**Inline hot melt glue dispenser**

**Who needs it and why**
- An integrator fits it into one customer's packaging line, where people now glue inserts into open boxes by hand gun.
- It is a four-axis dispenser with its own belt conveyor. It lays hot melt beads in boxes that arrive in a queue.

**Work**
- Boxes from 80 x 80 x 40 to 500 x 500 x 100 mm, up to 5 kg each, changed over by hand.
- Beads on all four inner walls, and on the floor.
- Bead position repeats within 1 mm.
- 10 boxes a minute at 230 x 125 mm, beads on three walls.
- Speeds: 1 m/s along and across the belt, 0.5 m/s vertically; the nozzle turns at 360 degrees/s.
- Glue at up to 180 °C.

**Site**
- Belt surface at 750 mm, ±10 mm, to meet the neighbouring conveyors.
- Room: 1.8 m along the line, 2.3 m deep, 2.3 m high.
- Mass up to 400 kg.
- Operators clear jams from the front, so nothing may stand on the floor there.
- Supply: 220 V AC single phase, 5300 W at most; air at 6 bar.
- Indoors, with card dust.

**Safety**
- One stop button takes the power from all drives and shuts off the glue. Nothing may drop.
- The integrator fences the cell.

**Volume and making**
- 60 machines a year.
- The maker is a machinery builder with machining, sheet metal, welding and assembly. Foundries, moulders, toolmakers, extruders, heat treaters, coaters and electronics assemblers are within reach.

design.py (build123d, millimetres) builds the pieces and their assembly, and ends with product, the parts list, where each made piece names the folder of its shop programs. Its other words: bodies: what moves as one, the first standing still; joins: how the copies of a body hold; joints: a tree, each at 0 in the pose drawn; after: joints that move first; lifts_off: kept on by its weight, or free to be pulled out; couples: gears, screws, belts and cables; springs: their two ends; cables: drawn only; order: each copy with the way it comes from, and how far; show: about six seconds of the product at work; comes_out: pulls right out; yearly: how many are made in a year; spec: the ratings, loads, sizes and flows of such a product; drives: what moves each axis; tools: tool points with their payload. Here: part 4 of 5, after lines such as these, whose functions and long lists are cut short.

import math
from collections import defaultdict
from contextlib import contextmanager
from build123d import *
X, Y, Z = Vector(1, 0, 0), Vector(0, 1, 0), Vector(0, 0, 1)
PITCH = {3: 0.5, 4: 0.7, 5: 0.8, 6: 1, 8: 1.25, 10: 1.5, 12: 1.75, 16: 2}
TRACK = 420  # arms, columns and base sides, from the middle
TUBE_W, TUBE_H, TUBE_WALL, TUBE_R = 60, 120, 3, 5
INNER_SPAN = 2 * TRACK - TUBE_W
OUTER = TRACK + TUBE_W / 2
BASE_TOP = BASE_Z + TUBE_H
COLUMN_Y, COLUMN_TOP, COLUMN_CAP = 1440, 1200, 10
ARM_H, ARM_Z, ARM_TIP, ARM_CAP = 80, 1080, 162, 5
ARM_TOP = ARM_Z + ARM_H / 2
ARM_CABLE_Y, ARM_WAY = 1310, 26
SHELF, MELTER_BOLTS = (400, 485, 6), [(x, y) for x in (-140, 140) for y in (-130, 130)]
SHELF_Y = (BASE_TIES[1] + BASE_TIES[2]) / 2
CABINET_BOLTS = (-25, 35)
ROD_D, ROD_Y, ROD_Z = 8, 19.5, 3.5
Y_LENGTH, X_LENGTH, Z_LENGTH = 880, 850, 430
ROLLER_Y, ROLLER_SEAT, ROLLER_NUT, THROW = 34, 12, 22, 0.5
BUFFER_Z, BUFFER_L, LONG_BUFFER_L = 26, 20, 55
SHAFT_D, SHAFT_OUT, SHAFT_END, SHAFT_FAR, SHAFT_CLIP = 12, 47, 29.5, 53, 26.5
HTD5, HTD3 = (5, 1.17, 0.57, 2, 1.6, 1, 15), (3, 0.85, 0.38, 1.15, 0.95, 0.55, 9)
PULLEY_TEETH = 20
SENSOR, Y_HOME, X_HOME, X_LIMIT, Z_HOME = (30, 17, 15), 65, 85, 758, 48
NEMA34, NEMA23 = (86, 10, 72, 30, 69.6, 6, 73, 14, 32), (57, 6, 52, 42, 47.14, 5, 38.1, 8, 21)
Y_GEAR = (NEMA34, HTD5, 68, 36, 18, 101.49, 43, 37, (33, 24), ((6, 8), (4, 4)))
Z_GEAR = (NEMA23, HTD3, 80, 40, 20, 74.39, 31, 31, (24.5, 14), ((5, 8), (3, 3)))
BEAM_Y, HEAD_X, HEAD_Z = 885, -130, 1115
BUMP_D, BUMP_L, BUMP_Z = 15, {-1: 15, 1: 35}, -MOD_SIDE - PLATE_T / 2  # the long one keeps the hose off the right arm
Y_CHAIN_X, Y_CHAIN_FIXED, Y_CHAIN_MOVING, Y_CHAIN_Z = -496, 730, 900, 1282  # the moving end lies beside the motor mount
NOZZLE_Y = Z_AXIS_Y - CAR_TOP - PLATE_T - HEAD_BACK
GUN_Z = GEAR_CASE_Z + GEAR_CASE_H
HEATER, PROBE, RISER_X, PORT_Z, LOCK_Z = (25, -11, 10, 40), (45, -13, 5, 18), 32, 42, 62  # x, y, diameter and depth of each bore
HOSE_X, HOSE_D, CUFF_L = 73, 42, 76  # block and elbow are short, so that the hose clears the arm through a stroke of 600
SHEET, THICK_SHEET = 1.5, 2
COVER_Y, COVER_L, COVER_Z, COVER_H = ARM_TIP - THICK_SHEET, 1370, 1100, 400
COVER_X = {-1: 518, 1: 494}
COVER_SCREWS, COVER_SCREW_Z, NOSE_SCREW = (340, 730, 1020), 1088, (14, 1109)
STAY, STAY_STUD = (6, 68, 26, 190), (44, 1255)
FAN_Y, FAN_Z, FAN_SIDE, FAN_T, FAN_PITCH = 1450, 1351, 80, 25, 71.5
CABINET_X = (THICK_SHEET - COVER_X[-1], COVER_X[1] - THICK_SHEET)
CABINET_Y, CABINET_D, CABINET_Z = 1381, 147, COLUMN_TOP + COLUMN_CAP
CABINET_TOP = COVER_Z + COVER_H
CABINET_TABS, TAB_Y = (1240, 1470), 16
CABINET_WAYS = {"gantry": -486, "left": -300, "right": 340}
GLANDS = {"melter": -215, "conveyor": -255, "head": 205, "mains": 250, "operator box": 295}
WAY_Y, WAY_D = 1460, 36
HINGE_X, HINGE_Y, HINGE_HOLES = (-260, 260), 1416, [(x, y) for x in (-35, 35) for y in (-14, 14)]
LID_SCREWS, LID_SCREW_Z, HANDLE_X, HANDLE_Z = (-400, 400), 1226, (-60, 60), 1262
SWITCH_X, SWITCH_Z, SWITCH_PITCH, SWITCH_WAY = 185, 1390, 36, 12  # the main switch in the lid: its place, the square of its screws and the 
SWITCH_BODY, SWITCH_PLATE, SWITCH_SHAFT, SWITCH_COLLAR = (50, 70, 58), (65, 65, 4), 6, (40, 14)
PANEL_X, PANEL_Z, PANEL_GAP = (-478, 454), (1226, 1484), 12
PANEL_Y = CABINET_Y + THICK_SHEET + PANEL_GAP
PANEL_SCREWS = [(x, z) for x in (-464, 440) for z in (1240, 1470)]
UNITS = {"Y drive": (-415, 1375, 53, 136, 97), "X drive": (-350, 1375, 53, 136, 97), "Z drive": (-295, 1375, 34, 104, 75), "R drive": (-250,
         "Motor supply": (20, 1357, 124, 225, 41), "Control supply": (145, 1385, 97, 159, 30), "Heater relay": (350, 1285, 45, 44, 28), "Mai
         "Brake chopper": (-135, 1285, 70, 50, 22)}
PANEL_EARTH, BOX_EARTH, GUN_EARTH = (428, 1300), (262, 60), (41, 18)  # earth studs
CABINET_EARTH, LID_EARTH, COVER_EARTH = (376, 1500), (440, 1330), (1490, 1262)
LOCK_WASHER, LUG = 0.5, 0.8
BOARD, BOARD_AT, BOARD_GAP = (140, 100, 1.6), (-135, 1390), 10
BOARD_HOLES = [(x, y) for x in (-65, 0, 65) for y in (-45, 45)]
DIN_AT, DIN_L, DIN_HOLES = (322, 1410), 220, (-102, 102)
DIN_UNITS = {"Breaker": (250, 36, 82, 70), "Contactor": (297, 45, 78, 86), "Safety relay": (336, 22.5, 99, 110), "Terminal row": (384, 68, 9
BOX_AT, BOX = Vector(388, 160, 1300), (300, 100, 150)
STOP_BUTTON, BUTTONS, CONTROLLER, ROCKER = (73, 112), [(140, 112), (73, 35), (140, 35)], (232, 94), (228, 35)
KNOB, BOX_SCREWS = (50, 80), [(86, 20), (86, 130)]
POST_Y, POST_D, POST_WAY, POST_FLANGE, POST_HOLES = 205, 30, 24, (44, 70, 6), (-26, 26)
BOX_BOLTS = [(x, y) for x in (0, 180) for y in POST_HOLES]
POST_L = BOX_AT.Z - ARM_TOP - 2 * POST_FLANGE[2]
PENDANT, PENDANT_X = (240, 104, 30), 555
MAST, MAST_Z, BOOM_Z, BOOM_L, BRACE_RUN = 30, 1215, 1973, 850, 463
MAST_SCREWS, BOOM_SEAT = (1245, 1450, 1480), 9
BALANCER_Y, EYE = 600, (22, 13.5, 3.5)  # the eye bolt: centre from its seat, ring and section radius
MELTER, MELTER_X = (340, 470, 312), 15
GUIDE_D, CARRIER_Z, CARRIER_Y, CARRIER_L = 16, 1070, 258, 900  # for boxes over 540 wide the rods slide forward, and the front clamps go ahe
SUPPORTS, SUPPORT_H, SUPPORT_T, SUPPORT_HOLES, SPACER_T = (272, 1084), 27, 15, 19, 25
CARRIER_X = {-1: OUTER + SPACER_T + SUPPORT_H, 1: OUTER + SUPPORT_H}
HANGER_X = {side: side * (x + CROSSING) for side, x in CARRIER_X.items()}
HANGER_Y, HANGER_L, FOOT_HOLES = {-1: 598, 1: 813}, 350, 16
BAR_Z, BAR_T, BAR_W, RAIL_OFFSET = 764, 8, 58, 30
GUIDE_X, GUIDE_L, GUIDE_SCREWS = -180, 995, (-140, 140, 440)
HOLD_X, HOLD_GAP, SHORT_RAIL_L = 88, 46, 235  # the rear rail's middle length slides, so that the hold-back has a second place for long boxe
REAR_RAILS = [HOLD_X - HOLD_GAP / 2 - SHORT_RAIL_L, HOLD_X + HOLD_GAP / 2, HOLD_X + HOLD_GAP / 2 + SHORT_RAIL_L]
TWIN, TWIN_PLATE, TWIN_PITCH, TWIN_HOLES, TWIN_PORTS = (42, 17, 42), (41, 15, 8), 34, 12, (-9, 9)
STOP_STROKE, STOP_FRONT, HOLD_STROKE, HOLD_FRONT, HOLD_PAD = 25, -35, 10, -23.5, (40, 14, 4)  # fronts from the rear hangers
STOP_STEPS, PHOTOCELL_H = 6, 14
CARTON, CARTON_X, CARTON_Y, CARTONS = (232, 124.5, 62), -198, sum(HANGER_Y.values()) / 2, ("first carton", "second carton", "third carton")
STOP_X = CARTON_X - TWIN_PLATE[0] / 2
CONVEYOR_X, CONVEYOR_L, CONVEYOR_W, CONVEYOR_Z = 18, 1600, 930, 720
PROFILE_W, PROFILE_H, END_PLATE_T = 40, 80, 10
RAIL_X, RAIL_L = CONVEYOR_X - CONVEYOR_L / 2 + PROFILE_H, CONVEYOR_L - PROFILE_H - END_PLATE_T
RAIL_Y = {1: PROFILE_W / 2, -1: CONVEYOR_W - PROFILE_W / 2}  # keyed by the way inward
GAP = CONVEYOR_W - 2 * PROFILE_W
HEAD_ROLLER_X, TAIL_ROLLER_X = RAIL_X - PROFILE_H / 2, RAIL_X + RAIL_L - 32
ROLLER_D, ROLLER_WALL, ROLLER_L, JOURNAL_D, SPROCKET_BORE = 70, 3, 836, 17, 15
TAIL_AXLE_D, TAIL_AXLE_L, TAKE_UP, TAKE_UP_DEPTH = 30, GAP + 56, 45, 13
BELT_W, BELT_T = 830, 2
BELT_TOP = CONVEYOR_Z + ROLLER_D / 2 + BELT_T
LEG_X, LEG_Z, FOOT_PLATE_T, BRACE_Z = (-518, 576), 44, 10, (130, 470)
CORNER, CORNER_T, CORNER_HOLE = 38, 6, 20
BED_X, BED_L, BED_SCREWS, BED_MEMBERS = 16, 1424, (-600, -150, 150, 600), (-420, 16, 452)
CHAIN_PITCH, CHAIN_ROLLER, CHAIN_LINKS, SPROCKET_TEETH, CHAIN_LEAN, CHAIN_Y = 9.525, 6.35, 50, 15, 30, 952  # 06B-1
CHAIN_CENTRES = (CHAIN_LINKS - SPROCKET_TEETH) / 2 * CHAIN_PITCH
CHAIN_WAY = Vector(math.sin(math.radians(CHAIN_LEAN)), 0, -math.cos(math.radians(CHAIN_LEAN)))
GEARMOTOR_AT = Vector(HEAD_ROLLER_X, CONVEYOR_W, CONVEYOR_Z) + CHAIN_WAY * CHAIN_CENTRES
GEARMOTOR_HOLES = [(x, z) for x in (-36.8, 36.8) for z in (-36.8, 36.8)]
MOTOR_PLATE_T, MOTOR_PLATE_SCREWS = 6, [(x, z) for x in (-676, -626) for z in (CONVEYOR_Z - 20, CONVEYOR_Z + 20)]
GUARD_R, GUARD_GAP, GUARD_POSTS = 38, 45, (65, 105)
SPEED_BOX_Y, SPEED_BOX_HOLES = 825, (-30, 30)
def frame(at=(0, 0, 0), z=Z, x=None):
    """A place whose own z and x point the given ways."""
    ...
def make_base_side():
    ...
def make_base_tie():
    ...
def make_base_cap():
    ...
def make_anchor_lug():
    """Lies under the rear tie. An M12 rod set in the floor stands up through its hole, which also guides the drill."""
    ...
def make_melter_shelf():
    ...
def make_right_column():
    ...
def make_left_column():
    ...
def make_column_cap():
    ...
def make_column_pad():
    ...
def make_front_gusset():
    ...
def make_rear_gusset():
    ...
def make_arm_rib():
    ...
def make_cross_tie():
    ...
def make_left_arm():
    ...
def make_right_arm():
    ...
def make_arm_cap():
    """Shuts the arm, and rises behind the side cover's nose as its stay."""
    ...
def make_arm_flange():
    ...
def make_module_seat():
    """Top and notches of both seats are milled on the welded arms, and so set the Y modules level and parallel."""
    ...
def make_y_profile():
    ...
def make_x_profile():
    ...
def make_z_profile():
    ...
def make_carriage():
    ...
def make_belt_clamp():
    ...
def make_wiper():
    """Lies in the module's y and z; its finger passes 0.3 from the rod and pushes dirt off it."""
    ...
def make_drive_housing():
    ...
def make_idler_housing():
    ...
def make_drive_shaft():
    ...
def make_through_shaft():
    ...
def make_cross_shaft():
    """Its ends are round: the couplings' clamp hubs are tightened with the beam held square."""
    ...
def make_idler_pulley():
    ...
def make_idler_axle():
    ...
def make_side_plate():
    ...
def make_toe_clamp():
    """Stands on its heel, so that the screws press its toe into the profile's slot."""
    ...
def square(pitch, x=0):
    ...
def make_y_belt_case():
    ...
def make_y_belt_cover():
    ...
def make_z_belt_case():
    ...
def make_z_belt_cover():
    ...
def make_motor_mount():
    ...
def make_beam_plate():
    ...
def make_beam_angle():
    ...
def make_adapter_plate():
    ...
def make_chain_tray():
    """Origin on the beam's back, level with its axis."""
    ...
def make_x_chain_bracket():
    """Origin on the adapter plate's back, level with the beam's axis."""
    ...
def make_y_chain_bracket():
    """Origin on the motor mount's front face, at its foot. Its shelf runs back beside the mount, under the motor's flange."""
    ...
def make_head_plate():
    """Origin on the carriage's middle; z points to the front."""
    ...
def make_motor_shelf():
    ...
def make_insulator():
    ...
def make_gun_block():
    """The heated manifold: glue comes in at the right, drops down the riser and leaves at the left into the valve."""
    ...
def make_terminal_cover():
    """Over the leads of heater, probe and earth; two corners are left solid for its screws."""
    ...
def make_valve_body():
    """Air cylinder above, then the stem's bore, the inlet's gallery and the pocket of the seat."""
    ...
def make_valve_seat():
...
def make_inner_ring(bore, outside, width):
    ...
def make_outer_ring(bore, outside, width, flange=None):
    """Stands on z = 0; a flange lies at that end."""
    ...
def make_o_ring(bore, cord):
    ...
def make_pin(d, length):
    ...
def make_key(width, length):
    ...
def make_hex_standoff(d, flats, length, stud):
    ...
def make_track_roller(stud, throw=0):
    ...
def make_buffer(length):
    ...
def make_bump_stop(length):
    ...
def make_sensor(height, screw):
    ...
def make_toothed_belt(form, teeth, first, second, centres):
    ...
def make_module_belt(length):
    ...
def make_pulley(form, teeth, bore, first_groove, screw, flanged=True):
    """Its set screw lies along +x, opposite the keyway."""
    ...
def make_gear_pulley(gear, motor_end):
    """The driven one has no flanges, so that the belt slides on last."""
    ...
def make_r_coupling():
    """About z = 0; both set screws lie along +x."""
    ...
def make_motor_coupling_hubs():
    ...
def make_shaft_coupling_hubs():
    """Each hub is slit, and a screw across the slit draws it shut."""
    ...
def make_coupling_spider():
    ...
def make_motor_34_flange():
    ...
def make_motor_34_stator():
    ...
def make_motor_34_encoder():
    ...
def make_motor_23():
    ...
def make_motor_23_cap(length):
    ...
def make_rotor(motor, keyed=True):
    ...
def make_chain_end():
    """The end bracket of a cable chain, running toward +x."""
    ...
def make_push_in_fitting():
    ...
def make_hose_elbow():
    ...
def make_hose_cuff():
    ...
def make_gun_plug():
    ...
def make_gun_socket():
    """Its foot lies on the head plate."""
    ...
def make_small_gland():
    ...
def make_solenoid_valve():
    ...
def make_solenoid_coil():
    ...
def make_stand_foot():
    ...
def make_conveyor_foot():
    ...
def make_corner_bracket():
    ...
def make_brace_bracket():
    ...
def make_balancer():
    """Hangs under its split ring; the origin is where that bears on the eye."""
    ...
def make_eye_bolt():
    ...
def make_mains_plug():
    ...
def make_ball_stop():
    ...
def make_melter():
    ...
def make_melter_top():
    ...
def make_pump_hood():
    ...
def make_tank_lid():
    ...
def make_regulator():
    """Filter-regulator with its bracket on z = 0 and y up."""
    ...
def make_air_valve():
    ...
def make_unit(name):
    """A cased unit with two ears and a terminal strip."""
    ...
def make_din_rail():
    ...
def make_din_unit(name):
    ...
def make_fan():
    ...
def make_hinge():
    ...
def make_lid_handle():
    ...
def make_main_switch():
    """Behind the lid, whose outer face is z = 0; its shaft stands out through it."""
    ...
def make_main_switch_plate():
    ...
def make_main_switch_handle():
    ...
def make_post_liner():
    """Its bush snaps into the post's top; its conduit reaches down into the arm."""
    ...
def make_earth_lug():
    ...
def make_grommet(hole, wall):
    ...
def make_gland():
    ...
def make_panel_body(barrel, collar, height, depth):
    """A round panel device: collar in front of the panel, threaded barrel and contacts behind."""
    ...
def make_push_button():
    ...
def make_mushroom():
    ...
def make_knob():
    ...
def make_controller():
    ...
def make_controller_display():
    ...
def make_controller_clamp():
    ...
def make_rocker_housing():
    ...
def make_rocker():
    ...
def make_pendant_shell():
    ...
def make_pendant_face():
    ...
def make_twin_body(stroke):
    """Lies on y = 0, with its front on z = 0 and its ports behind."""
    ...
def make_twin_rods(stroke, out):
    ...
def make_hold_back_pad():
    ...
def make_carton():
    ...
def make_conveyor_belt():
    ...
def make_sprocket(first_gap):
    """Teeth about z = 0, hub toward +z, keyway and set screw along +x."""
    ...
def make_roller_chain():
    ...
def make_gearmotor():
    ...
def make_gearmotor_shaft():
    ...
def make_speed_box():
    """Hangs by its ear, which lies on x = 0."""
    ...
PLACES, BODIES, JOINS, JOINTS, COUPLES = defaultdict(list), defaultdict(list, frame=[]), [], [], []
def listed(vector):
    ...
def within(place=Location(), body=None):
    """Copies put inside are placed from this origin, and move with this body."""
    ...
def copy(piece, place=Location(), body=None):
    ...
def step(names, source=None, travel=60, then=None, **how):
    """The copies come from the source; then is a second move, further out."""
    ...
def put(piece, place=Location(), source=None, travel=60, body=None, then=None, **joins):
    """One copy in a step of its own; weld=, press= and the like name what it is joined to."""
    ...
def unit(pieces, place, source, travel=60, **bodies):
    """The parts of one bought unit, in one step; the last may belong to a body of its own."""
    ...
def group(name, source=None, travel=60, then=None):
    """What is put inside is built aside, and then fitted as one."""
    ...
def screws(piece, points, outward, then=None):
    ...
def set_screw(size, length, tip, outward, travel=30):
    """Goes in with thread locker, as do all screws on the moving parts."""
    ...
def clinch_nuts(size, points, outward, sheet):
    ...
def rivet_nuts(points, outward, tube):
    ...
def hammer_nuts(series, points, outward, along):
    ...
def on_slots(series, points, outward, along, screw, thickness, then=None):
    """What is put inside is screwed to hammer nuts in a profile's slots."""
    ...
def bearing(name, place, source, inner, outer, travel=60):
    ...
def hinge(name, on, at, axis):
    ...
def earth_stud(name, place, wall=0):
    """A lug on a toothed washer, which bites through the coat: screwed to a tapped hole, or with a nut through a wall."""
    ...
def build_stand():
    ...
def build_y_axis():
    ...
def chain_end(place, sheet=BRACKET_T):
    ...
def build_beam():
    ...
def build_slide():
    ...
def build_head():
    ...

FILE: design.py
def build_cabinet():
    t, face = THICK_SHEET, PANEL_Y + THICK_SHEET
    on_panel = lambda x, z, lift=0: frame((x, face + lift, z), Y, -X)
    with group("cabinet shell", Z, 60):
        shell = put("Cabinet", Pos(0, CABINET_Y, CABINET_Z))
        for x, z in PANEL_SCREWS:
            put("Clinch standoff", frame((x, CABINET_Y, z), Y), -Y, 30, press=shell)
        for x, inward in zip(CABINET_X, (X, -X)):
            clinch_nuts(4, [Vector(x, CABINET_Y + TAB_Y, z) + inward * t for z in CABINET_TABS], inward, shell)
        clinch_nuts(4, [(x, y, CABINET_TOP - t) for x, y in hinge_holes(-1)], -Z, shell)
        clinch_nuts(4, [(x, CABINET_Y + CABINET_D - t, LID_SCREW_Z) for x in LID_SCREWS], -Y, shell)
        for x in CABINET_WAYS.values():
            put("Cabinet grommet", frame((x, WAY_Y, CABINET_Z), -Z), -Z, 20)
        step([copy("Cable gland", frame((x, WAY_Y, CABINET_Z), -Z)) for x in GLANDS.values()], -Z, 20)
        step([copy("Gland nut", Pos(x, WAY_Y, CABINET_Z + t)) for x in GLANDS.values()], Z, 20)
    screws("Cap screw M8x12", [(s * TRACK, COLUMN_Y + y, CABINET_Z + t) for s in (-1, 1) for y in CABINET_BOLTS], Z)
    with group("hose mast", -Y, 40):
        build_mast()
    screws("Button screw M6x8", [(0, CABINET_Y + t, z) for z in MAST_SCREWS], Y)
    with group("electrical panel", Y, 28, Z * 300):
        plate = put("Mounting plate", Pos(0, PANEL_Y, PANEL_Z[0]))
        for size, spots in panel_nuts().items():
            clinch_nuts(size, [(x, PANEL_Y, z) for x, z in spots], -Y, plate)
        for name, (x, z, *size) in UNITS.items():
            put(DRIVES.get(name, name), on_panel(x, z), Y, 30)
        screws("Button screw M4x8", [(x, face + 2, z) for x, z in unit_screws()], Y)
        earth_stud("panel", frame((PANEL_EARTH[0], face, PANEL_EARTH[1]), Y, Z))
        rail = put("DIN rail", on_panel(*DIN_AT), Y, 30)
        screws("Button screw M4x8", [(DIN_AT[0] + x, face + 1, DIN_AT[1]) for x in DIN_HOLES], Y)
        for name, (x, *size) in DIN_UNITS.items():
            put(name, on_panel(x, DIN_AT[1]), Y, 30, snap=rail)
        step([copy("Board standoff", on_panel(BOARD_AT[0] + x, BOARD_AT[1] + z)) for x, z in BOARD_HOLES], Y, 20)
        put("Motion board", on_panel(*BOARD_AT, BOARD_GAP), Y, 30)
        screws("Cap screw M3x6", [(BOARD_AT[0] + x, face + BOARD_GAP + BOARD[2], BOARD_AT[1] + z) for x, z in BOARD_HOLES], Y)
    screws("Button screw M5x10", [(x, face, z) for x, z in PANEL_SCREWS], Y, Vector(0, 160, 20))  # through the open back, over its lip
    earth_stud("cabinet", frame((*CABINET_EARTH, CABINET_Z + t), Z, -Y), t)
    for s in (-1, 1):
        x = s * COVER_X[s]
        stud = Vector(s * (TRACK + STAY_STUD[0]), COVER_Y, STAY_STUD[1])
        with group("left cover" if s < 0 else "right cover", -Y, 11, s * X * 150):
            cover = put("Left cover" if s < 0 else "Right cover", Pos(x, COVER_Y, COVER_Z))
            put("Clinch stud", frame(stud, Y), -Y, 20, press=cover)
            put("Fan", frame((x - s * t, FAN_Y, FAN_Z), -s * X, Y + Z), -s * X)
            screws("Button screw M4x10", [(x, y, z) for y, z in fan_holes()], s * X)
            earth_stud("left cover" if s < 0 else "right cover", frame((x - s * t, *COVER_EARTH), -s * X, -Z), t)
            if s < 0:
                chain_end(frame((Y_CHAIN_X, Y_CHAIN_FIXED, COVER_Z + t), Z, -Y), t)
        screws("Button screw M4x8", [(x, CABINET_Y + TAB_Y, z) for z in CABINET_TABS], s * X)
        screws("Button screw M5x16", [(s * (OUTER + t), y, COVER_SCREW_Z) for y in COVER_SCREWS], s * X)
        screws("Button screw M5x8", [(s * (TRACK + NOSE_SCREW[0]), COVER_Y, NOSE_SCREW[1])], -Y)
        put("Nut M5", frame(stud + Y * (t + ARM_CAP), Y), Y, 10)
    back = CABINET_Y + CABINET_D + t
    with group("lid", Y, 150):
        clinch_nuts(4, [(x, y, CABINET_TOP - t) for x, y in hinge_holes(1)], -Z, put("Cabinet lid", Pos(0, back, CABINET_TOP)))
        put("Lid handle", frame((0, back, HANDLE_Z), Y), Y, 20)
        screws("Button screw M5x10", [(x, back - t, HANDLE_Z) for x in HANDLE_X], -Y)
        earth_stud("lid", frame((LID_EARTH[0], back - t, LID_EARTH[1]), -Y, Z), t)
        with within(frame((SWITCH_X, back, SWITCH_Z), Y, -X)):
            put("Main switch", source=-Z, travel=30)
            unit(["Main switch plate", "Main switch handle"], Location(), Z, 30)
            screws("Button screw M4x12", [(x, y, SWITCH_PLATE[2]) for x, y in square(SWITCH_PITCH)], Z)
    step([copy("Lid hinge", Pos(x, HINGE_Y, CABINET_TOP)) for x in HINGE_X], Z, 20)
    screws("Button screw M4x8", [(x + u, HINGE_Y + v, CABINET_TOP + 3) for x in HINGE_X for u, v in HINGE_HOLES], Z)
    screws("Button screw M4x8", [(x, back, LID_SCREW_Z) for x in LID_SCREWS], Y)


DRIVES = {"Y drive": "Stepper drive 86", "X drive": "Stepper drive 86", "Z drive": "Stepper drive 57", "R drive": "Stepper drive 57"}
BALANCER_AT = Pos(MAST / 2 + EYE[0], BALANCER_Y, BOOM_Z + MAST / 2 - EYE[1] + EYE[2] + 0.1) * Rot(10, -14, 0)


def build_mast():
    front, slope, half = CABINET_Y - MAST, Vector(0, -1, 1).normalized(), MAST / math.sqrt(2)
    under = Vector(0, -1, -1).normalized()
    put("Mast", Pos(0, CABINET_Y - MAST / 2, MAST_Z))
    hammer_nuts(MAST, [(0, CABINET_Y, z) for z in MAST_SCREWS], Y, Z)
    put("Boom", frame((0, CABINET_Y, BOOM_Z + MAST / 2), -Y), Z)
    screws("Cap screw M8x40", [(0, CABINET_Y - MAST / 2, BOOM_Z + MAST - BOOM_SEAT)], Z)
    put("Mast brace", frame(Vector(0, front, BOOM_Z - BRACE_RUN) - slope * (MAST / 2), slope, -under), under)
    for corner, along, outward, way in ((Vector(0, front, BOOM_Z - BRACE_RUN - half), -Z, -Y, slope), (Vector(0, front - BRACE_RUN - half, BOOM_Z), -Y, -Z, -slope)):
        with on_slots(MAST, [corner + along * 26], outward, along, "Cap screw M6x10", 4), on_slots(MAST, [corner + way * 26], under, way, "Cap screw M6x10", 4):
            put("Brace bracket", frame(corner, outward, along), outward + under, 30)
    eye = Vector(MAST / 2, BALANCER_Y, BOOM_Z + MAST / 2)
    hammer_nuts(MAST, [eye], X, Y)
    bolt = put("Eye bolt", frame(eye, X, Z), X, 20)
    balancer = put("Spring balancer", BALANCER_AT, X)
    ring = step([copy("Split ring", BALANCER_AT * frame((0, 0, -7.25), X))], in_place="opened")[0]
    JOINS.extend([[ring, bolt, "linked"], [balancer, ring, "linked"]])


def build_post():
    t = POST_FLANGE[2]
    put("Arm grommet", frame((INNER_SPAN / 2, POST_Y, ARM_Z), -X), -X, 20)
    put("Arm grommet", Pos(TRACK, ARM_CABLE_Y, ARM_TOP), Z, 20)
    with within(Pos(TRACK, POST_Y, ARM_TOP)):
        rivet_nuts([(0, y, 0) for y in POST_HOLES], Z, "Right arm-1")
        with group("post weldment", Z, 40):
            post = put("Post", Pos(0, 0, t))
            put("Post foot", source=-Z, weld=post)
            top = put("Post top", Pos(0, 0, t + POST_L), Z, weld=post)
        screws("Cap screw M5x20", [(0, y, t) for y in POST_HOLES], Z)
        put("Post liner", Pos(0, 0, 2 * t + POST_L), Z, 210, snap=top)


def build_operator_box():
    top = BOX_AT.Z + BOX[2]
    with within(Location(BOX_AT)):
        shell = put("Operator box", source=Z, travel=40)
        screws("Button screw M5x8", [(TRACK + x - BOX_AT.X, POST_Y + y - BOX_AT.Y, SHEET) for x, y in BOX_BOLTS], Z, Y * 120)
        earth_stud("operator box", frame((*BOX_EARTH, SHEET), Z, -X), SHEET)
        front = lambda x, z: frame((x, 0, z), -Y)
        devices = [(["Stop button", "Stop button head"], front(*STOP_BUTTON), "Stop button nut"), (["Selector", "Selector knob"], frame((0, *KNOB), -X), "Selector nut")]
        for pieces, place, nut in devices + [(["Push button"], front(*at), "Push button nut") for at in BUTTONS]:
            with within(place):
                unit(pieces, Location(), Z)
                put(nut, frame((0, 0, -SHEET), -Z), -Z, 45, then=Y * 120)
        unit(["Temperature controller", "Controller display"], front(*CONTROLLER), -Y, 100)
        put("Controller clamp", front(*CONTROLLER), Y, 100)
        JOINS.append([unit(["Rocker switch", "Rocker"], front(*ROCKER), -Y, 30)[0], shell, "snap"])
        with group("back of the operator box", Y, 40):
            back = put("Operator box back")
            for x, inward in ((SHEET + THICK_SHEET, X), (BOX[0] - SHEET - THICK_SHEET, -X)):
                clinch_nuts(4, [(x, y, z) for y, z in BOX_SCREWS], inward, back)
        for x, outward in ((0, -X), (BOX[0], X)):
            screws("Button screw M4x8", [(x, y, z) for y, z in BOX_SCREWS], outward)
    JOINS.append([unit(["Pendant shell", "Pendant face"], Pos(PENDANT_X, BOX_AT.Y + BOX[1] / 2 + 2, top), Z)[0], shell, "rests"])


def corner_bracket(at, along, outward, series=PROFILE_W, reach=CORNER_HOLE, slot=None, then=None):
    """A bracket in the corner at: one leg runs along a profile of that series, the other stands outward on a 40 profile."""
    at = Vector(at)
    with on_slots(series, [at + along * CORNER_HOLE], outward, along, "Cap screw M6x16" if series == PROFILE_W else "Cap screw M6x12", CORNER_T, then):
        with on_slots(PROFILE_W, [at + outward * reach], along, slot or outward, "Cap screw M6x16", CORNER_T, then):
            put("Corner bracket", frame(at, outward, along), along + outward, 20)


def build_rollers():
    end = ROLLER_L / 2
    with within(Pos(HEAD_ROLLER_X, CONVEYOR_W / 2, CONVEYOR_Z)):
        with group("drive roller with its blocks", -X, 100):
            tube = put("Roller tube", frame(z=Y), body="conveyor")
            stubs = {s: put("Drive journal" if s > 0 else "Plain journal", frame(s * end * Y, s * Y, -X), s * Y, 30, "conveyor", press=tube) for s in (-1, 1)}
            for s in (-1, 1):
                with group("rear bearing block" if s > 0 else "front bearing block", s * Y, 110):
                    end_block = put("Bearing block", frame(s * GAP / 2 * Y, -s * Y))
                    inner, outer = bearing("Roller bearing", frame(s * GAP / 2 * Y, s * Y), -s * Y, "conveyor", "frame", 20)
                    JOINS.extend([[outer, end_block, "press"], [inner, stubs[s], "press"]])
        screws("Cap screw M8x80", [(20 - PROFILE_H / 2, s * (GAP + PROFILE_W) / 2, k * PROFILE_W / 2) for s in (-1, 1) for k in (-1, 1)], -X)
    with within(Pos(TAIL_ROLLER_X, CONVEYOR_W / 2, CONVEYOR_Z)):
        with group("tail roller set", X, 90):
            tube = put("Roller tube", frame(z=Y), body="tail roller")
            cups = {s: put("Bearing cup", frame(s * end * Y, s * Y), s * Y, 30, "tail roller", press=tube) for s in (-1, 1)}
            axle = put("Tail axle", frame(z=Y), Y, TAIL_AXLE_L)
            for s in (-1, 1):
                inner, outer = bearing("Roller bearing", frame(s * end * Y, -s * Y), s * Y, "frame", "tail roller")
                JOINS.extend([[outer, cups[s], "press"], [inner, axle, "press"]])
                put("Circlip 17", frame(s * end * Y, s * Y), s * Y, 50)
        hinge("tail roller", "frame", (0, 0, 0), -Y)
    for y in RAIL_Y.values():
        with within(frame((RAIL_X + RAIL_L, y, CONVEYOR_Z), X, Z)):
            put("End plate", source=Z, travel=20)
            screws("Countersunk screw M8x30", [(s * PROFILE_W / 2, 0, END_PLATE_T) for s in (-1, 1)], Z)
            screws("Button screw M8x55", [(0, 0, END_PLATE_T)], Z)


def build_conveyor_drive():
    outside = CONVEYOR_W + MOTOR_PLATE_T
    with on_slots(PROFILE_W, [(x, CONVEYOR_W, z) for x, z in MOTOR_PLATE_SCREWS], Y, X, "Cap screw M6x16", MOTOR_PLATE_T):
        put("Motor plate", frame(GEARMOTOR_AT, Y), Y, 30)
    unit(["Gearmotor", "Gearmotor shaft"], frame(GEARMOTOR_AT, Y), -Y, 70, last="gearmotor")
    screws("Cap screw M6x20", [GEARMOTOR_AT + Vector(x, MOTOR_PLATE_T, z) for x, z in GEARMOTOR_HOLES], Y)
    roller = Vector(HEAD_ROLLER_X, CHAIN_Y, CONVEYOR_Z)
    put("Key 5x20", frame(roller + Vector(3 - SPROCKET_BORE / 2, 10, 0), -X, Y), -X, 20, "conveyor")
    for piece, at, side, body in (("Roller sprocket", roller, -X, "conveyor"), ("Motor sprocket", roller + CHAIN_WAY * CHAIN_CENTRES, X, "gearmotor")):
        with within(frame(at, Y, side), body):
            put(piece, source=Z, travel=40)
            set_screw(5, 6, (9.5, 0, 12), X)
    step([copy("Roller chain", frame(roller, Y, CHAIN_WAY))], in_place="wound")
    hinge("gearmotor", "frame", GEARMOTOR_AT, -Y)
    with within(frame((HEAD_ROLLER_X, outside + GUARD_GAP, CONVEYOR_Z), Y, CHAIN_WAY)):
        step([copy("Guard standoff", Pos(s, 0, -GUARD_GAP)) for s in GUARD_POSTS], Z, 20)
        with group("chain guard", Z, 60):
            plate = put("Guard plate")
            first = put("Guard band", source=-Z, weld=plate)
            put("Guard band", frame(X * CHAIN_CENTRES, Z, -X), -Z, weld=[plate, first])
        screws("Button screw M5x10", [(s, 0, SHEET) for s in GUARD_POSTS], Z)


def build_conveyor():
    under, bed = CONVEYOR_Z - PROFILE_H / 2, BELT_TOP - BELT_T
    inside = {s: y + s * PROFILE_W / 2 for s, y in RAIL_Y.items()}
    for s, y in RAIL_Y.items():
        put("Side rail", frame((RAIL_X, y, CONVEYOR_Z), X, -s * Z), Z)
    for x in BED_MEMBERS:
        low = bed - THICK_SHEET - MAST
        put("Bed member", frame((x, inside[1] + 5, low + MAST / 2), Y), Z)
        for s, y in inside.items():
            corner_bracket((x, y, low), s * Y, -Z, MAST, low - CONVEYOR_Z + PROFILE_W / 2, X)
    bed_screws = {s: [(BED_X + x, y, CONVEYOR_Z + PROFILE_W / 2) for x in BED_SCREWS] for s, y in inside.items()}
    with on_slots(PROFILE_W, bed_screws[1], Y, X, "Button screw M6x12", THICK_SHEET), on_slots(PROFILE_W, bed_screws[-1], -Y, X, "Button screw M6x12", THICK_SHEET):
        put("Slider bed", Pos(BED_X, CONVEYOR_W / 2, bed), Z)
    build_rollers()
    step([copy("Conveyor belt", Pos((HEAD_ROLLER_X + TAIL_ROLLER_X) / 2, CONVEYOR_W / 2, CONVEYOR_Z))], in_place="wound")
    for k, x in enumerate(LEG_X):
        with group(f"leg frame {k + 1}", -Z, 60):
            for y in RAIL_Y.values():
                put("Leg", Pos(x, y, LEG_Z), X)
                with within(Pos(x, y, LEG_Z - FOOT_PLATE_T)):
                    put("Foot plate", source=-Z, travel=20)
                    screws("Countersunk screw M8x25", [(s * PROFILE_W / 2, 0, 0) for s in (-1, 1)], -Z)
                    put("Thin nut M12", Pos(0, 0, -6), -Z, 20)
                put("Conveyor foot", Pos(x, y, 0), -Z, 70)
            for z in BRACE_Z:
                put("Leg brace", frame((x, inside[1], z), Y), X, 100)
                for s, y in inside.items():
                    up = 1 if s < 0 and z == BRACE_Z[0] else -1
                    for u in (-1, 1):
                        corner_bracket((x + u * PROFILE_W / 2, y, z + up * PROFILE_W / 2), s * Y, up * Z, then=Vector(0, s * 30, up * 30))
            inward = X * (1 - 2 * k)
            for y, way in ((440, Y), (760, -Y)) if k == 0 else ((440, Y),):  # for a shelf or a tie to the stand
                at = Vector(x, y, BRACE_Z[0]) + inward * (PROFILE_H / 2)
                with on_slots(PROFILE_W, [at + way * CORNER_HOLE], inward, way, "Cap screw M6x16", CORNER_T):
                    put("Corner bracket", frame(at, inward, way), inward, 20)
        for y in RAIL_Y.values():
            for s in (-1, 1):
                corner_bracket((x + s * PROFILE_H / 2, y, under), s * X, -Z)
    build_conveyor_drive()
    ear = Vector(LEG_X[0] + PROFILE_H / 2, SPEED_BOX_Y, BRACE_Z[1])
    with on_slots(PROFILE_W, [ear + Y * y for y in SPEED_BOX_HOLES], X, Y, "Button screw M6x12", 2):
        put("Speed controller", Location(ear), X, 30)


def build_box_stop(y, top):
    """An escapement on one valve: as the stop draws back, a pad holds the second carton; and the valve falls back."""
    for name, x, front, stroke in (("Stop", STOP_X, STOP_FRONT, STOP_STROKE), ("Hold-back", HOLD_X, HOLD_FRONT, HOLD_STROKE)):
        with within(frame((x, y + front, top), -Y)):
            rods = unit([f"{name} cylinder", f"{name} cylinder rod"], Location(), Y, last="box stop" if name == "Stop" else "hold back")[1]
            screws("Cap screw M4x25", [(s * TWIN_PITCH / 2, TWIN[1], -TWIN_HOLES) for s in (-1, 1)], Y)
            step([copy("Air fitting", frame((u, TWIN[1] / 2, -TWIN[2] - stroke), -Z)) for u in TWIN_PORTS], -Z, 20)
            if name != "Stop":
                put("Hold-back pad", Pos(0, TWIN[1] / 2, 1 + TWIN_PLATE[2]), Z, 20, "hold back", glue=rods)
    eye = Vector(STOP_X + TWIN_PITCH, y + STOP_FRONT + TWIN_HOLES, top)
    put("Photocell", frame(eye, Z, -Y), Z, 20)
    screws("Cap screw M4x20", [eye + Z * PHOTOCELL_H], Z)


def build_guides():
    for s in (-1, 1):
        x, spacer = s * CARRIER_X[s], SPACER_T * (s < 0)
        for y in SUPPORTS:
            place = frame((x - s * SUPPORT_H, y + s * SUPPORT_T / 2, CARRIER_Z), -s * Y, -Z)
            if spacer:
                put("Support spacer", place, s * X, 30)
            put("Carrier support", place, s * X, 30)
            screws("Cap screw M5x45" if spacer else "Cap screw M5x20", [(s * (OUTER + spacer + 8), y, CARRIER_Z + k * SUPPORT_HOLES) for k in (-1, 1)], s * X)
        step([copy("Cross clamp", frame((x, y, CARRIER_Z), Z, s * X)) for y in HANGER_Y.values()], -Z, 60)
        put("Carrier rod", frame((x, CARRIER_Y, CARRIER_Z), Y), -Y, CARRIER_L + 20)
        for y in SUPPORTS:
            set_screw(6, 8, (x + s * GUIDE_D / 2, y, CARRIER_Z), s * X)
        for y in HANGER_Y.values():
            set_screw(6, 8, (x, y, CARRIER_Z - GUIDE_D / 2), -Z)
    top = BAR_Z + BAR_T
    for s, y in HANGER_Y.items():
        with group("front guide" if s < 0 else "rear guide", X, 1500):
            for piece, x in [("Guide rail", GUIDE_X)] if s < 0 else zip(("Short rail", "Short rail", "Entry rail"), REAR_RAILS):
                put(piece, frame((x, y - s * RAIL_OFFSET, top + MAST / 2), X), Z)
            with on_slots(MAST, [(x, y - s * RAIL_OFFSET, top) for x in rail_screws(s)], -Z, X, "Countersunk screw M6x14", BAR_T):
                put("Front guide bar" if s < 0 else "Rear guide bar", Pos(0, y, BAR_Z), -Z, 20)
            step([copy("Hanger foot", frame((x, y, top), Z, -s * X)) for x in HANGER_X.values()], Z, 40)
            screws("Cap screw M5x20", [(x + k * FOOT_HOLES, y, top + SUPPORT_T) for x in HANGER_X.values() for k in (-1, 1)], Z)
            if s > 0:
                build_box_stop(y, top)
        for side, x in HANGER_X.items():
            put("Hanger rod", Pos(x, y, top), Z, 750)
            set_screw(5, 5, (x, y + s * GUIDE_D / 2, top + SUPPORT_T / 2), s * Y)
            set_screw(6, 8, (x + side * GUIDE_D / 2, y, CARRIER_Z), side * X)


# The hose, from the melter round the right column and over the cover to its strap, then down to the head
MELTER_AT = Vector(MELTER_X, SHELF_Y, BASE_TOP + SHELF[2])
OUTLET = MELTER_AT + Vector(0, MELTER[1] / 2 + 14, 100)
INLET = Vector(HEAD_X + HOSE_X, NOZZLE_Y, GUN_Z + PORT_Z + 13)
HOSE = [Vector(p) for p in (OUTLET + Y * CUFF_L, (90, 2000, 335), (290, 2020, 380), (465, 1850, 530), (530, 1690, 712), (533, 1530, 938), (528, 1336, 1208), (526, 1246, 1387),
                            (505, 1130, 1542), (415, 970, 1641), (320, 862, 1696), (236, 770, 1713), (140, 675, 1688),
                            (-52, 618, 1338), (-59, 645, 1247), (-58, 700, 1146), INLET + Z * CUFF_L)]
STRAP, HOSE_TIES = 12, (6, 7, 8, 13, 14, 15)
HOSE_WAYS = {0: Y, STRAP: Vector(-0.65, -0.55, -0.52), STRAP + 1: Vector(-0.05, 0.05, -1), len(HOSE) - 2: Vector(0, 0.5, -1)}
CORD_START = (BALANCER_AT * Pos(0, 0, -136)).position
CORD_WAY = (HOSE[STRAP] - CORD_START).normalized()
BALL_AT = HOSE[STRAP] - CORD_WAY * 105
PLUG_AT = Vector(120, 1640, 31)


def hose_frame(k):
    """z along the hose, x toward the air tube."""
    way = HOSE_WAYS.get(k) or (HOSE[k + 1] - HOSE[k]).normalized() + (HOSE[k] - HOSE[k - 1]).normalized()
    return frame(HOSE[k], way, way.cross(CORD_WAY if k == STRAP else X) * (1 if k < STRAP else -1))


def build_melter():
    unit(["Melter", "Melter top", "Pump hood", "Tank lid"], Location(MELTER_AT), Y, 600)
    screws("Cap screw M6x16", [(MELTER_X + x, SHELF_Y + y, BASE_TOP) for x, y in MELTER_BOLTS], -Z)
    put("Hose cuff", frame(OUTLET, Y), Y, 30)
    step([copy("Ball stop", frame(BALL_AT, CORD_WAY))], in_place="threaded")
    put("Mains plug", frame(PLUG_AT, -X), Y, 300)


build_stand()
build_post()
build_y_axis()
with within(body="beam"):
    build_beam()
with within(body="slide"):
    build_slide()
with within(Pos(HEAD_X, NOZZLE_Y, 0), "head"):
    build_head()
build_cabinet()
build_operator_box()
build_melter()
with group("belt conveyor", -Y, 1100):
    build_conveyor()
build_guides()
for k, name in enumerate(CARTONS):
    put("Carton", Pos(CARTON_X + k * CARTON[0], CARTON_Y, BELT_TOP), X, 1100, name)


def copies(name, piece):
    return [place * piece for place in PLACES[name]]


if __name__ == "__main__":
    assembly = Compound(children=[
        *copies("Base tie", make_base_tie()),  # Base tie
        *copies("Base side", make_base_side()),  # Base side
        *copies("Melter shelf", make_melter_shelf()),  # Melter shelf
        *copies("Anchor lug", make_anchor_lug()),  # Anchor lug
        *copies("Base cap", make_base_cap()),  # Base cap
        *copies("Left column", make_left_column()),  # Left column
        *copies("Column cap", make_column_cap()),  # Column cap
        *copies("Column pad", make_column_pad()),  # Column pad
        *copies("Front gusset", make_front_gusset()),  # Front gusset
        *copies("Rear gusset", make_rear_gusset()),  # Rear gusset
        *copies("Right column", make_right_column()),  # Right column
        *copies("Cross tie", make_cross_tie()),  # Cross tie
        *copies("Rivet nut M5", make_rivet_nut()),  # Rivet nut M5
        *copies("Stand foot", make_stand_foot()),  # Stand foot
        *copies("Stand foot pad", make_ring(30, 118, 10)),  # Stand foot pad
        *copies("Nut M16", make_nut(16, 24, 14.8)),  # Nut M16
        *copies("Left arm", make_left_arm()),  # Left arm
        *copies("Arm cap", make_arm_cap()),  # Arm cap
        *copies("Arm flange", make_arm_flange()),  # Arm flange
        *copies("Arm rib", make_arm_rib()),  # Arm rib
        *copies("Module seat", make_module_seat()),  # Module seat
        *copies("Right arm", make_right_arm()),  # Right arm
        *copies("Filter regulator", make_regulator()),  # Filter regulator
        *copies("Air valve", make_air_valve()),  # Air valve
        *copies("Arm grommet", make_grommet(ARM_WAY, TUBE_WALL)),  # Arm grommet
        *copies("Post", make_post()),  # Post
        *copies("Post foot", make_post_foot()),  # Post foot
        *copies("Post top", make_post_top()),  # Post top
        *copies("Post liner", make_post_liner()),  # Post liner
        *copies("Y profile", make_y_profile()),  # Y profile
        *copies("Y guide rod", make_pin(ROD_D, Y_LENGTH)),  # Y guide rod
        *copies("Carriage", make_carriage()),  # Carriage
        *copies("Track roller", make_track_roller(10)),  # Track roller
        *copies("Eccentric roller", make_track_roller(19, THROW)),  # Eccentric roller
        *copies("Lock nut M6", make_lock_nut(6, 10, 5.2, 7)),  # Lock nut M6
        *copies("Belt clamp", make_belt_clamp()),  # Belt clamp
        *copies("Wiper", make_wiper()),  # Wiper
        *copies("Drive housing", make_drive_housing()),  # Drive housing
        *copies("Long buffer", make_buffer(LONG_BUFFER_L)),  # Long buffer
        *copies("Drive pulley", make_pulley(HTD5, PULLEY_TEETH, SHAFT_D, 180 / PULLEY_TEETH, 5)),  # Drive pulley
        *copies("Drive bearing inner ring", make_inner_ring(12, 24, 6)),  # Drive bearing inner ring
        *copies("Drive bearing outer ring", make_outer_ring(12, 24, 6, (26.5, 1.5))),  # Drive bearing outer ring
        *copies("Through shaft", make_through_shaft()),  # Through shaft
        *copies("Key 4x16", make_key(4, 16)),  # Key 4x16
        *copies("Key 4x12", make_key(4, 12)),  # Key 4x12
        *copies("Circlip 12", make_circlip(11.5, 1.8)),  # Circlip 12

        *copies("Idler housing", make_idler_housing()),  # Idler housing
        *copies("Buffer", make_buffer(BUFFER_L)),  # Buffer
        *copies("Idler pulley", make_idler_pulley()),  # Idler pulley
        *copies("Idler bearing inner ring", make_inner_ring(10, 19, 5)),  # Idler bearing inner ring
        *copies("Idler bearing outer ring", make_outer_ring(10, 19, 5, (21, 1))),  # Idler bearing outer ring
        *copies("Idler axle", make_idler_axle()),  # Idler axle
        *copies("Circlip 10", make_circlip(9.6, 1.8)),  # Circlip 10
        *copies("Y belt", make_module_belt(Y_LENGTH)),  # Y belt
        *copies("Hammer nut 20", make_hammer_nut(20)),  # Hammer nut 20
        *copies("Home sensor", make_sensor(SENSOR[2], 5)),  # Home sensor
        *copies("Limit sensor", make_sensor(SENSOR[2], 5)),  # Limit sensor
        *copies("Side plate", make_side_plate()),  # Side plate
        *copies("Y belt case", make_y_belt_case()),  # Y belt case
        *copies("Motor 86 flange", make_motor_34_flange()),  # Motor 86 flange
        *copies("Motor 86 stator", make_motor_34_stator()),  # Motor 86 stator
        *copies("Motor 86 encoder", make_motor_34_encoder()),  # Motor 86 encoder
        *copies("Motor 86 rotor", make_rotor(NEMA34)),  # Motor 86 rotor
        *copies("Nut M6", make_nut(6, 10, 5.2)),  # Nut M6
        *copies("Y driven pulley", make_gear_pulley(Y_GEAR, False)),  # Y driven pulley
        *copies("Y motor pulley", make_gear_pulley(Y_GEAR, True)),  # Y motor pulley
        *copies("Y motor belt", make_toothed_belt(*Y_GEAR[1:6])),  # Y motor belt
        *copies("Y belt cover", make_y_belt_cover()),  # Y belt cover
        *copies("Cross shaft", make_cross_shaft()),  # Cross shaft
        *copies("Shaft coupling hubs", make_shaft_coupling_hubs()),  # Shaft coupling hubs
        *copies("Shaft coupling spider", make_coupling_spider()),  # Shaft coupling spider
        *copies("Drive shaft", make_drive_shaft()),  # Drive shaft
        *copies("Beam plate", make_beam_plate()),  # Beam plate
        *copies("Bump stop", make_bump_stop(BUMP_L[-1])),  # Bump stop
        *copies("Long bump stop", make_bump_stop(BUMP_L[1])),  # Long bump stop
        *copies("Beam angle", make_beam_angle()),  # Beam angle
        *copies("X profile", make_x_profile()),  # X profile
        *copies("X guide rod", make_pin(ROD_D, X_LENGTH)),  # X guide rod
        *copies("X belt", make_module_belt(X_LENGTH)),  # X belt
        *copies("Motor coupling hubs", make_motor_coupling_hubs()),  # Motor coupling hubs
        *copies("Motor coupling spider", make_coupling_spider()),  # Motor coupling spider
        *copies("Motor mount", make_motor_mount()),  # Motor mount
        *copies("Y chain bracket", make_y_chain_bracket()),  # Y chain bracket
        *copies("Cable chain end", make_chain_end()),  # Cable chain end
        *copies("Lock nut M4", make_lock_nut(4, 7, 3.2, 5)),  # Lock nut M4
        *copies("Chain tray", make_chain_tray()),  # Chain tray
        *copies("Adapter plate", make_adapter_plate()),  # Adapter plate
        *copies("Dowel 4x12", make_pin(4, 12)),  # Dowel 4x12
        *copies("X chain bracket", make_x_chain_bracket()),  # X chain bracket
        *copies("Z profile", make_z_profile()),  # Z profile
        *copies("Z guide rod", make_pin(ROD_D, Z_LENGTH)),  # Z guide rod
        *copies("Z belt", make_module_belt(Z_LENGTH)),  # Z belt
        *copies("Z belt case", make_z_belt_case()),  # Z belt case
        *copies("Z motor", make_motor_23()),  # Z motor
        *copies("Z motor brake", make_motor_23_cap(NEMA23[3])),  # Z motor brake
        *copies("Z motor rotor", make_rotor(NEMA23)),  # Z motor rotor
        *copies("Z driven pulley", make_gear_pulley(Z_GEAR, False)),  # Z driven pulley
        *copies("Z motor pulley", make_gear_pulley(Z_GEAR, True)),  # Z motor pulley
        *copies("Z motor belt", make_toothed_belt(*Z_GEAR[1:6])),  # Z motor belt
        *copies("Z belt cover", make_z_belt_cover()),  # Z belt cover
        *copies("Toe clamp", make_toe_clamp()),  # Toe clamp
        *copies("Head plate", make_head_plate()),  # Head plate
        *copies("Insulator", make_insulator()),  # Insulator
        *copies("Gun block", make_gun_block()),  # Gun block
        *copies("Cartridge heater", make_pin(HEATER[2] - 0.04, HEATER[3])),  # Cartridge heater
        *copies("Pt100 probe", make_pin(4.96, 26)),  # Pt100 probe
        *copies("Riser plug", make_button_screw(8, 8)),  # Riser plug
        *copies("Lock washer", make_ring(4.3, 8, LOCK_WASHER)),  # Lock washer
        *copies("Earth lug", make_earth_lug()),  # Earth lug
        *copies("Earth stud", make_button_screw(4, 10)),  # Earth stud
        *copies("Terminal cover", make_terminal_cover()),  # Terminal cover
        *copies("Gun gland", make_small_gland()),  # Gun gland
        *copies("Gun plug", make_gun_plug()),  # Gun plug
        *copies("Gun socket", make_gun_socket()),  # Gun socket
        *copies("Port seal", make_o_ring(11.9, 2)),  # Port seal
        *copies("Hose elbow", make_hose_elbow()),  # Hose elbow
        *copies("Valve body", make_valve_body()),  # Valve body
        *copies("Valve seat", make_valve_seat()),  # Valve seat
        *copies("Valve spring", make_valve_spring()),  # Valve spring
        *copies("Spool", make_spool()),  # Spool
        *copies("Stem seal", make_o_ring(3.3, 1)),  # Stem seal
        *copies("Piston seal", make_o_ring(16.5, 1.5)),  # Piston seal
        *copies("Poppet", make_poppet()),  # Poppet
        *copies("Cap seal", make_o_ring(20, 1)),  # Cap seal
        *copies("Valve cap", make_valve_cap()),  # Valve cap
        *copies("Air fitting", make_push_in_fitting()),  # Air fitting
        *copies("Inlet seal", make_o_ring(4.5, 1.5)),  # Inlet seal
        *copies("Outlet seal", make_o_ring(11, 1.5)),  # Outlet seal
        *copies("Gear case", make_gear_case()),  # Gear case
        *copies("Shaft sleeve", make_shaft_sleeve()),  # Shaft sleeve
        *copies("Gear cover", make_gear_cover()),  # Gear cover
        *copies("Spindle bearing inner ring", make_inner_ring(8, 16, 5)),  # Spindle bearing inner ring
        *copies("Spindle bearing outer ring", make_outer_ring(8, 16, 5)),  # Spindle bearing outer ring
        *copies("R shaft", make_r_shaft()),  # R shaft
        *copies("Spur gear", make_spur_gear()),  # Spur gear
        *copies("Nozzle spindle", make_nozzle_spindle()),  # Nozzle spindle
        *copies("Circlip 8", make_circlip(7.6, 1.5, 0.8)),  # Circlip 8
        *copies("Spindle seal", make_spindle_seal()),  # Spindle seal
        *copies("Nozzle", make_nozzle()),  # Nozzle
        *copies("R coupling", make_r_coupling()),  # R coupling
        *copies("Motor shelf", make_motor_shelf()),  # Motor shelf
        *copies("Solenoid valve", make_solenoid_valve()),  # Solenoid valve
        *copies("Solenoid coil", make_solenoid_coil()),  # Solenoid coil
        *copies("R motor", make_motor_23()),  # R motor
        *copies("R motor encoder", make_motor_23_cap(22)),  # R motor encoder
        *copies("R motor rotor", make_rotor(NEMA23, keyed=False)),  # R motor rotor
        *copies("Hose cuff", make_hose_cuff()),  # Hose cuff
        *copies("Cabinet", make_cabinet()),  # Cabinet
        *copies("Clinch standoff", make_ring(5, 7.1, THICK_SHEET + PANEL_GAP)),  # Clinch standoff
        *copies("Clinch nut M4", make_clinch_nut(4)),  # Clinch nut M4
        *copies("Cabinet grommet", make_grommet(WAY_D, THICK_SHEET)),  # Cabinet grommet
        *copies("Cable gland", make_gland()),  # Cable gland
        *copies("Gland nut", make_nut(20, 26, 5)),  # Gland nut
        *copies("Mast", make_mast()),  # Mast
        *copies("Hammer nut 30", make_hammer_nut(30)),  # Hammer nut 30
        *copies("Boom", make_boom()),  # Boom
        *copies("Mast brace", make_mast_brace()),  # Mast brace
        *copies("Brace bracket", make_brace_bracket()),  # Brace bracket
        *copies("Eye bolt", make_eye_bolt()),  # Eye bolt
        *copies("Spring balancer", make_balancer()),  # Spring balancer
        *copies("Split ring", make_o_ring(14.5, 1.5)),  # Split ring
        *copies("Mounting plate", make_mounting_plate()),  # Mounting plate
        *copies("Clinch nut M3", make_clinch_nut(3)),  # Clinch nut M3
        *copies("Stepper drive 86", make_unit("Y drive")),  # Stepper drive 86
        *copies("Stepper drive 57", make_unit("Z drive")),  # Stepper drive 57
        *copies("Motor supply", make_unit("Motor supply")),  # Motor supply
        *copies("Control supply", make_unit("Control supply")),  # Control supply
        *copies("Heater relay", make_unit("Heater relay")),  # Heater relay
        *copies("Mains filter", make_unit("Mains filter")),  # Mains filter
        *copies("Brake chopper", make_unit("Brake chopper")),  # Brake chopper
        *copies("DIN rail", make_din_rail()),  # DIN rail
        *copies("Breaker", make_din_unit("Breaker")),  # Breaker
        *copies("Contactor", make_din_unit("Contactor")),  # Contactor
        *copies("Safety relay", make_din_unit("Safety relay")),  # Safety relay
        *copies("Terminal row", make_din_unit("Terminal row")),  # Terminal row
        *copies("Board standoff", make_hex_standoff(3, 5.5, BOARD_GAP, 5)),  # Board standoff
        *copies("Motion board", make_motion_board()),  # Motion board
        *copies("Left cover", make_left_cover()),  # Left cover
        *copies("Clinch stud", make_clinch_stud()),  # Clinch stud
        *copies("Fan", make_fan()),  # Fan
        *copies("Nut M5", make_nut(5, 8, 4.7)),  # Nut M5
        *copies("Right cover", make_right_cover()),  # Right cover
        *copies("Cabinet lid", make_cabinet_lid()),  # Cabinet lid
        *copies("Lid handle", make_lid_handle()),  # Lid handle
        *copies("Main switch", make_main_switch()),  # Main switch
        *copies("Main switch plate", make_main_switch_plate()),  # Main switch plate
        *copies("Main switch handle", make_main_switch_handle()),  # Main switch handle
        *copies("Lid hinge", make_hinge()),  # Lid hinge
        *copies("Operator box", make_operator_box()),  # Operator box
        *copies("Nut M4", make_nut(4, 7, 3.2)),  # Nut M4
        *copies("Stop button", make_panel_body(22, 29.5, 11, 46)),  # Stop button
        *copies("Stop button head", make_mushroom()),  # Stop button head
        *copies("Stop button nut", make_nut(22, 26, 5)),  # Stop button nut
        *copies("Selector", make_panel_body(22, 29.5, 8, 34)),  # Selector
        *copies("Selector knob", make_knob()),  # Selector knob
        *copies("Selector nut", make_nut(22, 26, 5)),  # Selector nut
        *copies("Push button", make_push_button()),  # Push button
        *copies("Push button nut", make_nut(19, 22, 3)),  # Push button nut
        *copies("Temperature controller", make_controller()),  # Temperature controller
        *copies("Controller display", make_controller_display()),  # Controller display
        *copies("Controller clamp", make_controller_clamp()),  # Controller clamp
        *copies("Rocker switch", make_rocker_housing()),  # Rocker switch
        *copies("Rocker", make_rocker()),  # Rocker
        *copies("Operator box back", make_operator_box_back()),  # Operator box back
        *copies("Pendant shell", make_pendant_shell()),  # Pendant shell
        *copies("Pendant face", make_pendant_face()),  # Pendant face
        *copies("Melter", make_melter()),  # Melter
        *copies("Melter top", make_melter_top()),  # Melter top
        *copies("Pump hood", make_pump_hood()),  # Pump hood
        *copies("Tank lid", make_tank_lid()),  # Tank lid
        *copies("Ball stop", make_ball_stop()),  # Ball stop
        *copies("Mains plug", make_mains_plug()),  # Mains plug
        *copies("Side rail", make_side_rail()),  # Side rail
        *copies("Bed member", make_bed_member()),  # Bed member
        *copies("Hammer nut 40", make_hammer_nut(40)),  # Hammer nut 40
        *copies("Corner bracket", make_corner_bracket()),  # Corner bracket
        *copies("Slider bed", make_slider_bed()),  # Slider bed
        *copies("Roller tube", make_roller_tube()),  # Roller tube
        *copies("Plain journal", make_plain_journal()),  # Plain journal
        *copies("Drive journal", make_drive_journal()),  # Drive journal
        *copies("Bearing block", make_bearing_block()),  # Bearing block
        *copies("Roller bearing inner ring", make_inner_ring(17, 35, 10)),  # Roller bearing inner ring
        *copies("Roller bearing outer ring", make_outer_ring(17, 35, 10)),  # Roller bearing outer ring
        *copies("Bearing cup", make_bearing_cup()),  # Bearing cup
        *copies("Tail axle", make_tail_axle()),  # Tail axle
        *copies("Circlip 17", make_circlip(16.2, 2.3)),  # Circlip 17
        *copies("End plate", make_end_plate()),  # End plate
        *copies("Conveyor belt", make_conveyor_belt()),  # Conveyor belt
        *copies("Leg", make_leg()),  # Leg
        *copies("Foot plate", make_foot_plate()),  # Foot plate
        *copies("Thin nut M12", make_nut(12, 18, 6)),  # Thin nut M12
        *copies("Conveyor foot", make_conveyor_foot()),  # Conveyor foot
        *copies("Leg brace", make_leg_brace()),  # Leg brace
        *copies("Motor plate", make_motor_plate()),  # Motor plate
        *copies("Gearmotor", make_gearmotor()),  # Gearmotor
        *copies("Gearmotor shaft", make_gearmotor_shaft()),  # Gearmotor shaft
        *copies("Key 5x20", make_key(5, 20)),  # Key 5x20
        *copies("Roller sprocket", make_sprocket(-CHAIN_LEAN)),  # Roller sprocket
        *copies("Motor sprocket", make_sprocket(-CHAIN_LEAN)),  # Motor sprocket
        *copies("Roller chain", make_roller_chain()),  # Roller chain
        *copies("Guard standoff", make_hex_standoff(5, 8, GUARD_GAP, 6)),  # Guard standoff
        *copies("Guard plate", make_guard_plate()),  # Guard plate
        *copies("Guard band", make_guard_band()),  # Guard band
        *copies("Speed controller", make_speed_box()),  # Speed controller
        *copies("Support spacer", make_support_spacer()),  # Support spacer
        *copies("Carrier support", make_carrier_support()),  # Carrier support
        *copies("Cross clamp", make_cross_clamp()),  # Cross clamp
        *copies("Carrier rod", make_carrier_rod()),  # Carrier rod
        *copies("Guide rail", make_guide_rail()),  # Guide rail
        *copies("Short rail", make_short_rail()),  # Short rail
        *copies("Entry rail", make_entry_rail()),  # Entry rail
        *copies("Front guide bar", make_front_guide_bar()),  # Front guide bar
        *copies("Hanger foot", make_hanger_foot()),  # Hanger foot
        *copies("Hanger rod", make_hanger_rod()),  # Hanger rod
        *copies("Rear guide bar", make_rear_guide_bar()),  # Rear guide bar
        *copies("Stop cylinder", make_twin_body(STOP_STROKE)),  # Stop cylinder
        *copies("Stop cylinder rod", make_twin_rods(STOP_STROKE, STOP_STROKE)),  # Stop cylinder rod
        *copies("Hold-back cylinder", make_twin_body(HOLD_STROKE)),  # Hold-back cylinder
        *copies("Hold-back cylinder rod", make_twin_rods(HOLD_STROKE, 0)),  # Hold-back cylinder rod
        *copies("Hold-back pad", make_hold_back_pad()),  # Hold-back pad
        *copies("Photocell", make_sensor(PHOTOCELL_H, 4)),  # Photocell
        *copies("Carton", make_carton()),  # Carton
        *copies("Button screw M4x10", make_button_screw(4, 10)),  # Button screw M4x10
        *copies("Button screw M4x12", make_button_screw(4, 12)),  # Button screw M4x12
        *copies("Button screw M4x16", make_button_screw(4, 16)),  # Button screw M4x16
        *copies("Button screw M4x8", make_button_screw(4, 8)),  # Button screw M4x8
        *copies("Button screw M5x10", make_button_screw(5, 10)),  # Button screw M5x10
        *copies("Button screw M5x12", make_button_screw(5, 12)),  # Button screw M5x12
        *copies("Button screw M5x16", make_button_screw(5, 16)),  # Button screw M5x16
        *copies("Button screw M5x8", make_button_screw(5, 8)),  # Button screw M5x8
        *copies("Button screw M6x12", make_button_screw(6, 12)),  # Button screw M6x12
        *copies("Button screw M6x8", make_button_screw(6, 8)),  # Button screw M6x8
        *copies("Button screw M8x55", make_button_screw(8, 55)),  # Button screw M8x55
        *copies("Cap screw M10x25", make_cap_screw(10, 25)),  # Cap screw M10x25
        *copies("Cap screw M3x14", make_cap_screw(3, 14)),  # Cap screw M3x14
        *copies("Cap screw M3x16", make_cap_screw(3, 16)),  # Cap screw M3x16
        *copies("Cap screw M3x25", make_cap_screw(3, 25)),  # Cap screw M3x25
        *copies("Cap screw M3x40", make_cap_screw(3, 40)),  # Cap screw M3x40
        *copies("Cap screw M3x6", make_cap_screw(3, 6)),  # Cap screw M3x6
        *copies("Cap screw M4x12", make_cap_screw(4, 12)),  # Cap screw M4x12
        *copies("Cap screw M4x16", make_cap_screw(4, 16)),  # Cap screw M4x16
        *copies("Cap screw M4x20", make_cap_screw(4, 20)),  # Cap screw M4x20
        *copies("Cap screw M4x25", make_cap_screw(4, 25)),  # Cap screw M4x25
        *copies("Cap screw M4x30", make_cap_screw(4, 30)),  # Cap screw M4x30
        *copies("Cap screw M4x35", make_cap_screw(4, 35)),  # Cap screw M4x35
        *copies("Cap screw M4x55", make_cap_screw(4, 55)),  # Cap screw M4x55
        *copies("Cap screw M4x60", make_cap_screw(4, 60)),  # Cap screw M4x60
        *copies("Cap screw M4x8", make_cap_screw(4, 8)),  # Cap screw M4x8
        *copies("Cap screw M5x12", make_cap_screw(5, 12)),  # Cap screw M5x12
        *copies("Cap screw M5x16", make_cap_screw(5, 16)),  # Cap screw M5x16
        *copies("Cap screw M5x20", make_cap_screw(5, 20)),  # Cap screw M5x20
        *copies("Cap screw M5x25", make_cap_screw(5, 25)),  # Cap screw M5x25
        *copies("Cap screw M5x40", make_cap_screw(5, 40)),  # Cap screw M5x40
        *copies("Cap screw M5x45", make_cap_screw(5, 45)),  # Cap screw M5x45
        *copies("Cap screw M6x10", make_cap_screw(6, 10)),  # Cap screw M6x10
        *copies("Cap screw M6x12", make_cap_screw(6, 12)),  # Cap screw M6x12
        *copies("Cap screw M6x16", make_cap_screw(6, 16)),  # Cap screw M6x16
        *copies("Cap screw M6x20", make_cap_screw(6, 20)),  # Cap screw M6x20
        *copies("Cap screw M6x30", make_cap_screw(6, 30)),  # Cap screw M6x30
        *copies("Cap screw M8x12", make_cap_screw(8, 12)),  # Cap screw M8x12
        *copies("Cap screw M8x40", make_cap_screw(8, 40)),  # Cap screw M8x40
        *copies("Cap screw M8x80", make_cap_screw(8, 80)),  # Cap screw M8x80
        *copies("Countersunk screw M5x20", make_countersunk_screw(5, 20)),  # Countersunk screw M5x20
        *copies("Countersunk screw M6x14", make_countersunk_screw(6, 14)),  # Countersunk screw M6x14
        *copies("Countersunk screw M6x20", make_countersunk_screw(6, 20)),  # Countersunk screw M6x20
        *copies("Countersunk screw M6x35", make_countersunk_screw(6, 35)),  # Countersunk screw M6x35
        *copies("Countersunk screw M8x25", make_countersunk_screw(8, 25)),  # Countersunk screw M8x25
        *copies("Countersunk screw M8x30", make_countersunk_screw(8, 30)),  # Countersunk screw M8x30
        *copies("Set screw M3x3", make_set_screw(3, 3)),  # Set screw M3x3
        *copies("Set screw M3x4", make_set_screw(3, 4)),  # Set screw M3x4
        *copies("Set screw M4x12", make_set_screw(4, 12)),  # Set screw M4x12
        *copies("Set screw M4x4", make_set_screw(4, 4)),  # Set screw M4x4
        *copies("Set screw M4x6", make_set_screw(4, 6)),  # Set screw M4x6
        *copies("Set screw M5x5", make_set_screw(5, 5)),  # Set screw M5x5
        *copies("Set screw M5x6", make_set_screw(5, 6)),  # Set screw M5x6
        *copies("Set screw M5x8", make_set_screw(5, 8)),  # Set screw M5x8
        *copies("Set screw M6x8", make_set_screw(6, 8)),  # Set screw M6x8
    ])


# ======================================================================== The product
WHITE, ANODISED, BLACK = "#dfe3d9 paint", "anodised aluminium", "#1b1c1e anodised aluminium"
STEEL, SHEET_STEEL, ALUMINIUM, EXTRUDED = "mild steel S235", "steel DC01", "aluminium 6061-T6", "aluminium 6063-T6"


def made(material, finish, *names, **more):
    return {name: {"folder": name.lower().replace(" ", "_"), "material": material, "finish": finish, **more} for name in names}


def thread(male, d, start, end, pitch=None):
    return {"male": male, "d": d, "pitch": pitch or PITCH[d], "from": listed(start), "to": listed(end)}


def bought(what, material, finish, grams, *threads, **more):
    return {"bought": what, "material": material, "finish": finish, "grams": grams, **({"threads": list(threads)} if threads else {}), **more}


def standard(name):
    kind, size = name.split(" screw ")
    norm = {"Cap": "ISO4762", "Button": "ISO7380", "Countersunk": "ISO10642", "Set": "ISO4026"}[kind]
    return {"bought": f"{norm} {size}", "finish": "blackened steel" if kind in ("Cap", "Set") else "zinc steel"}
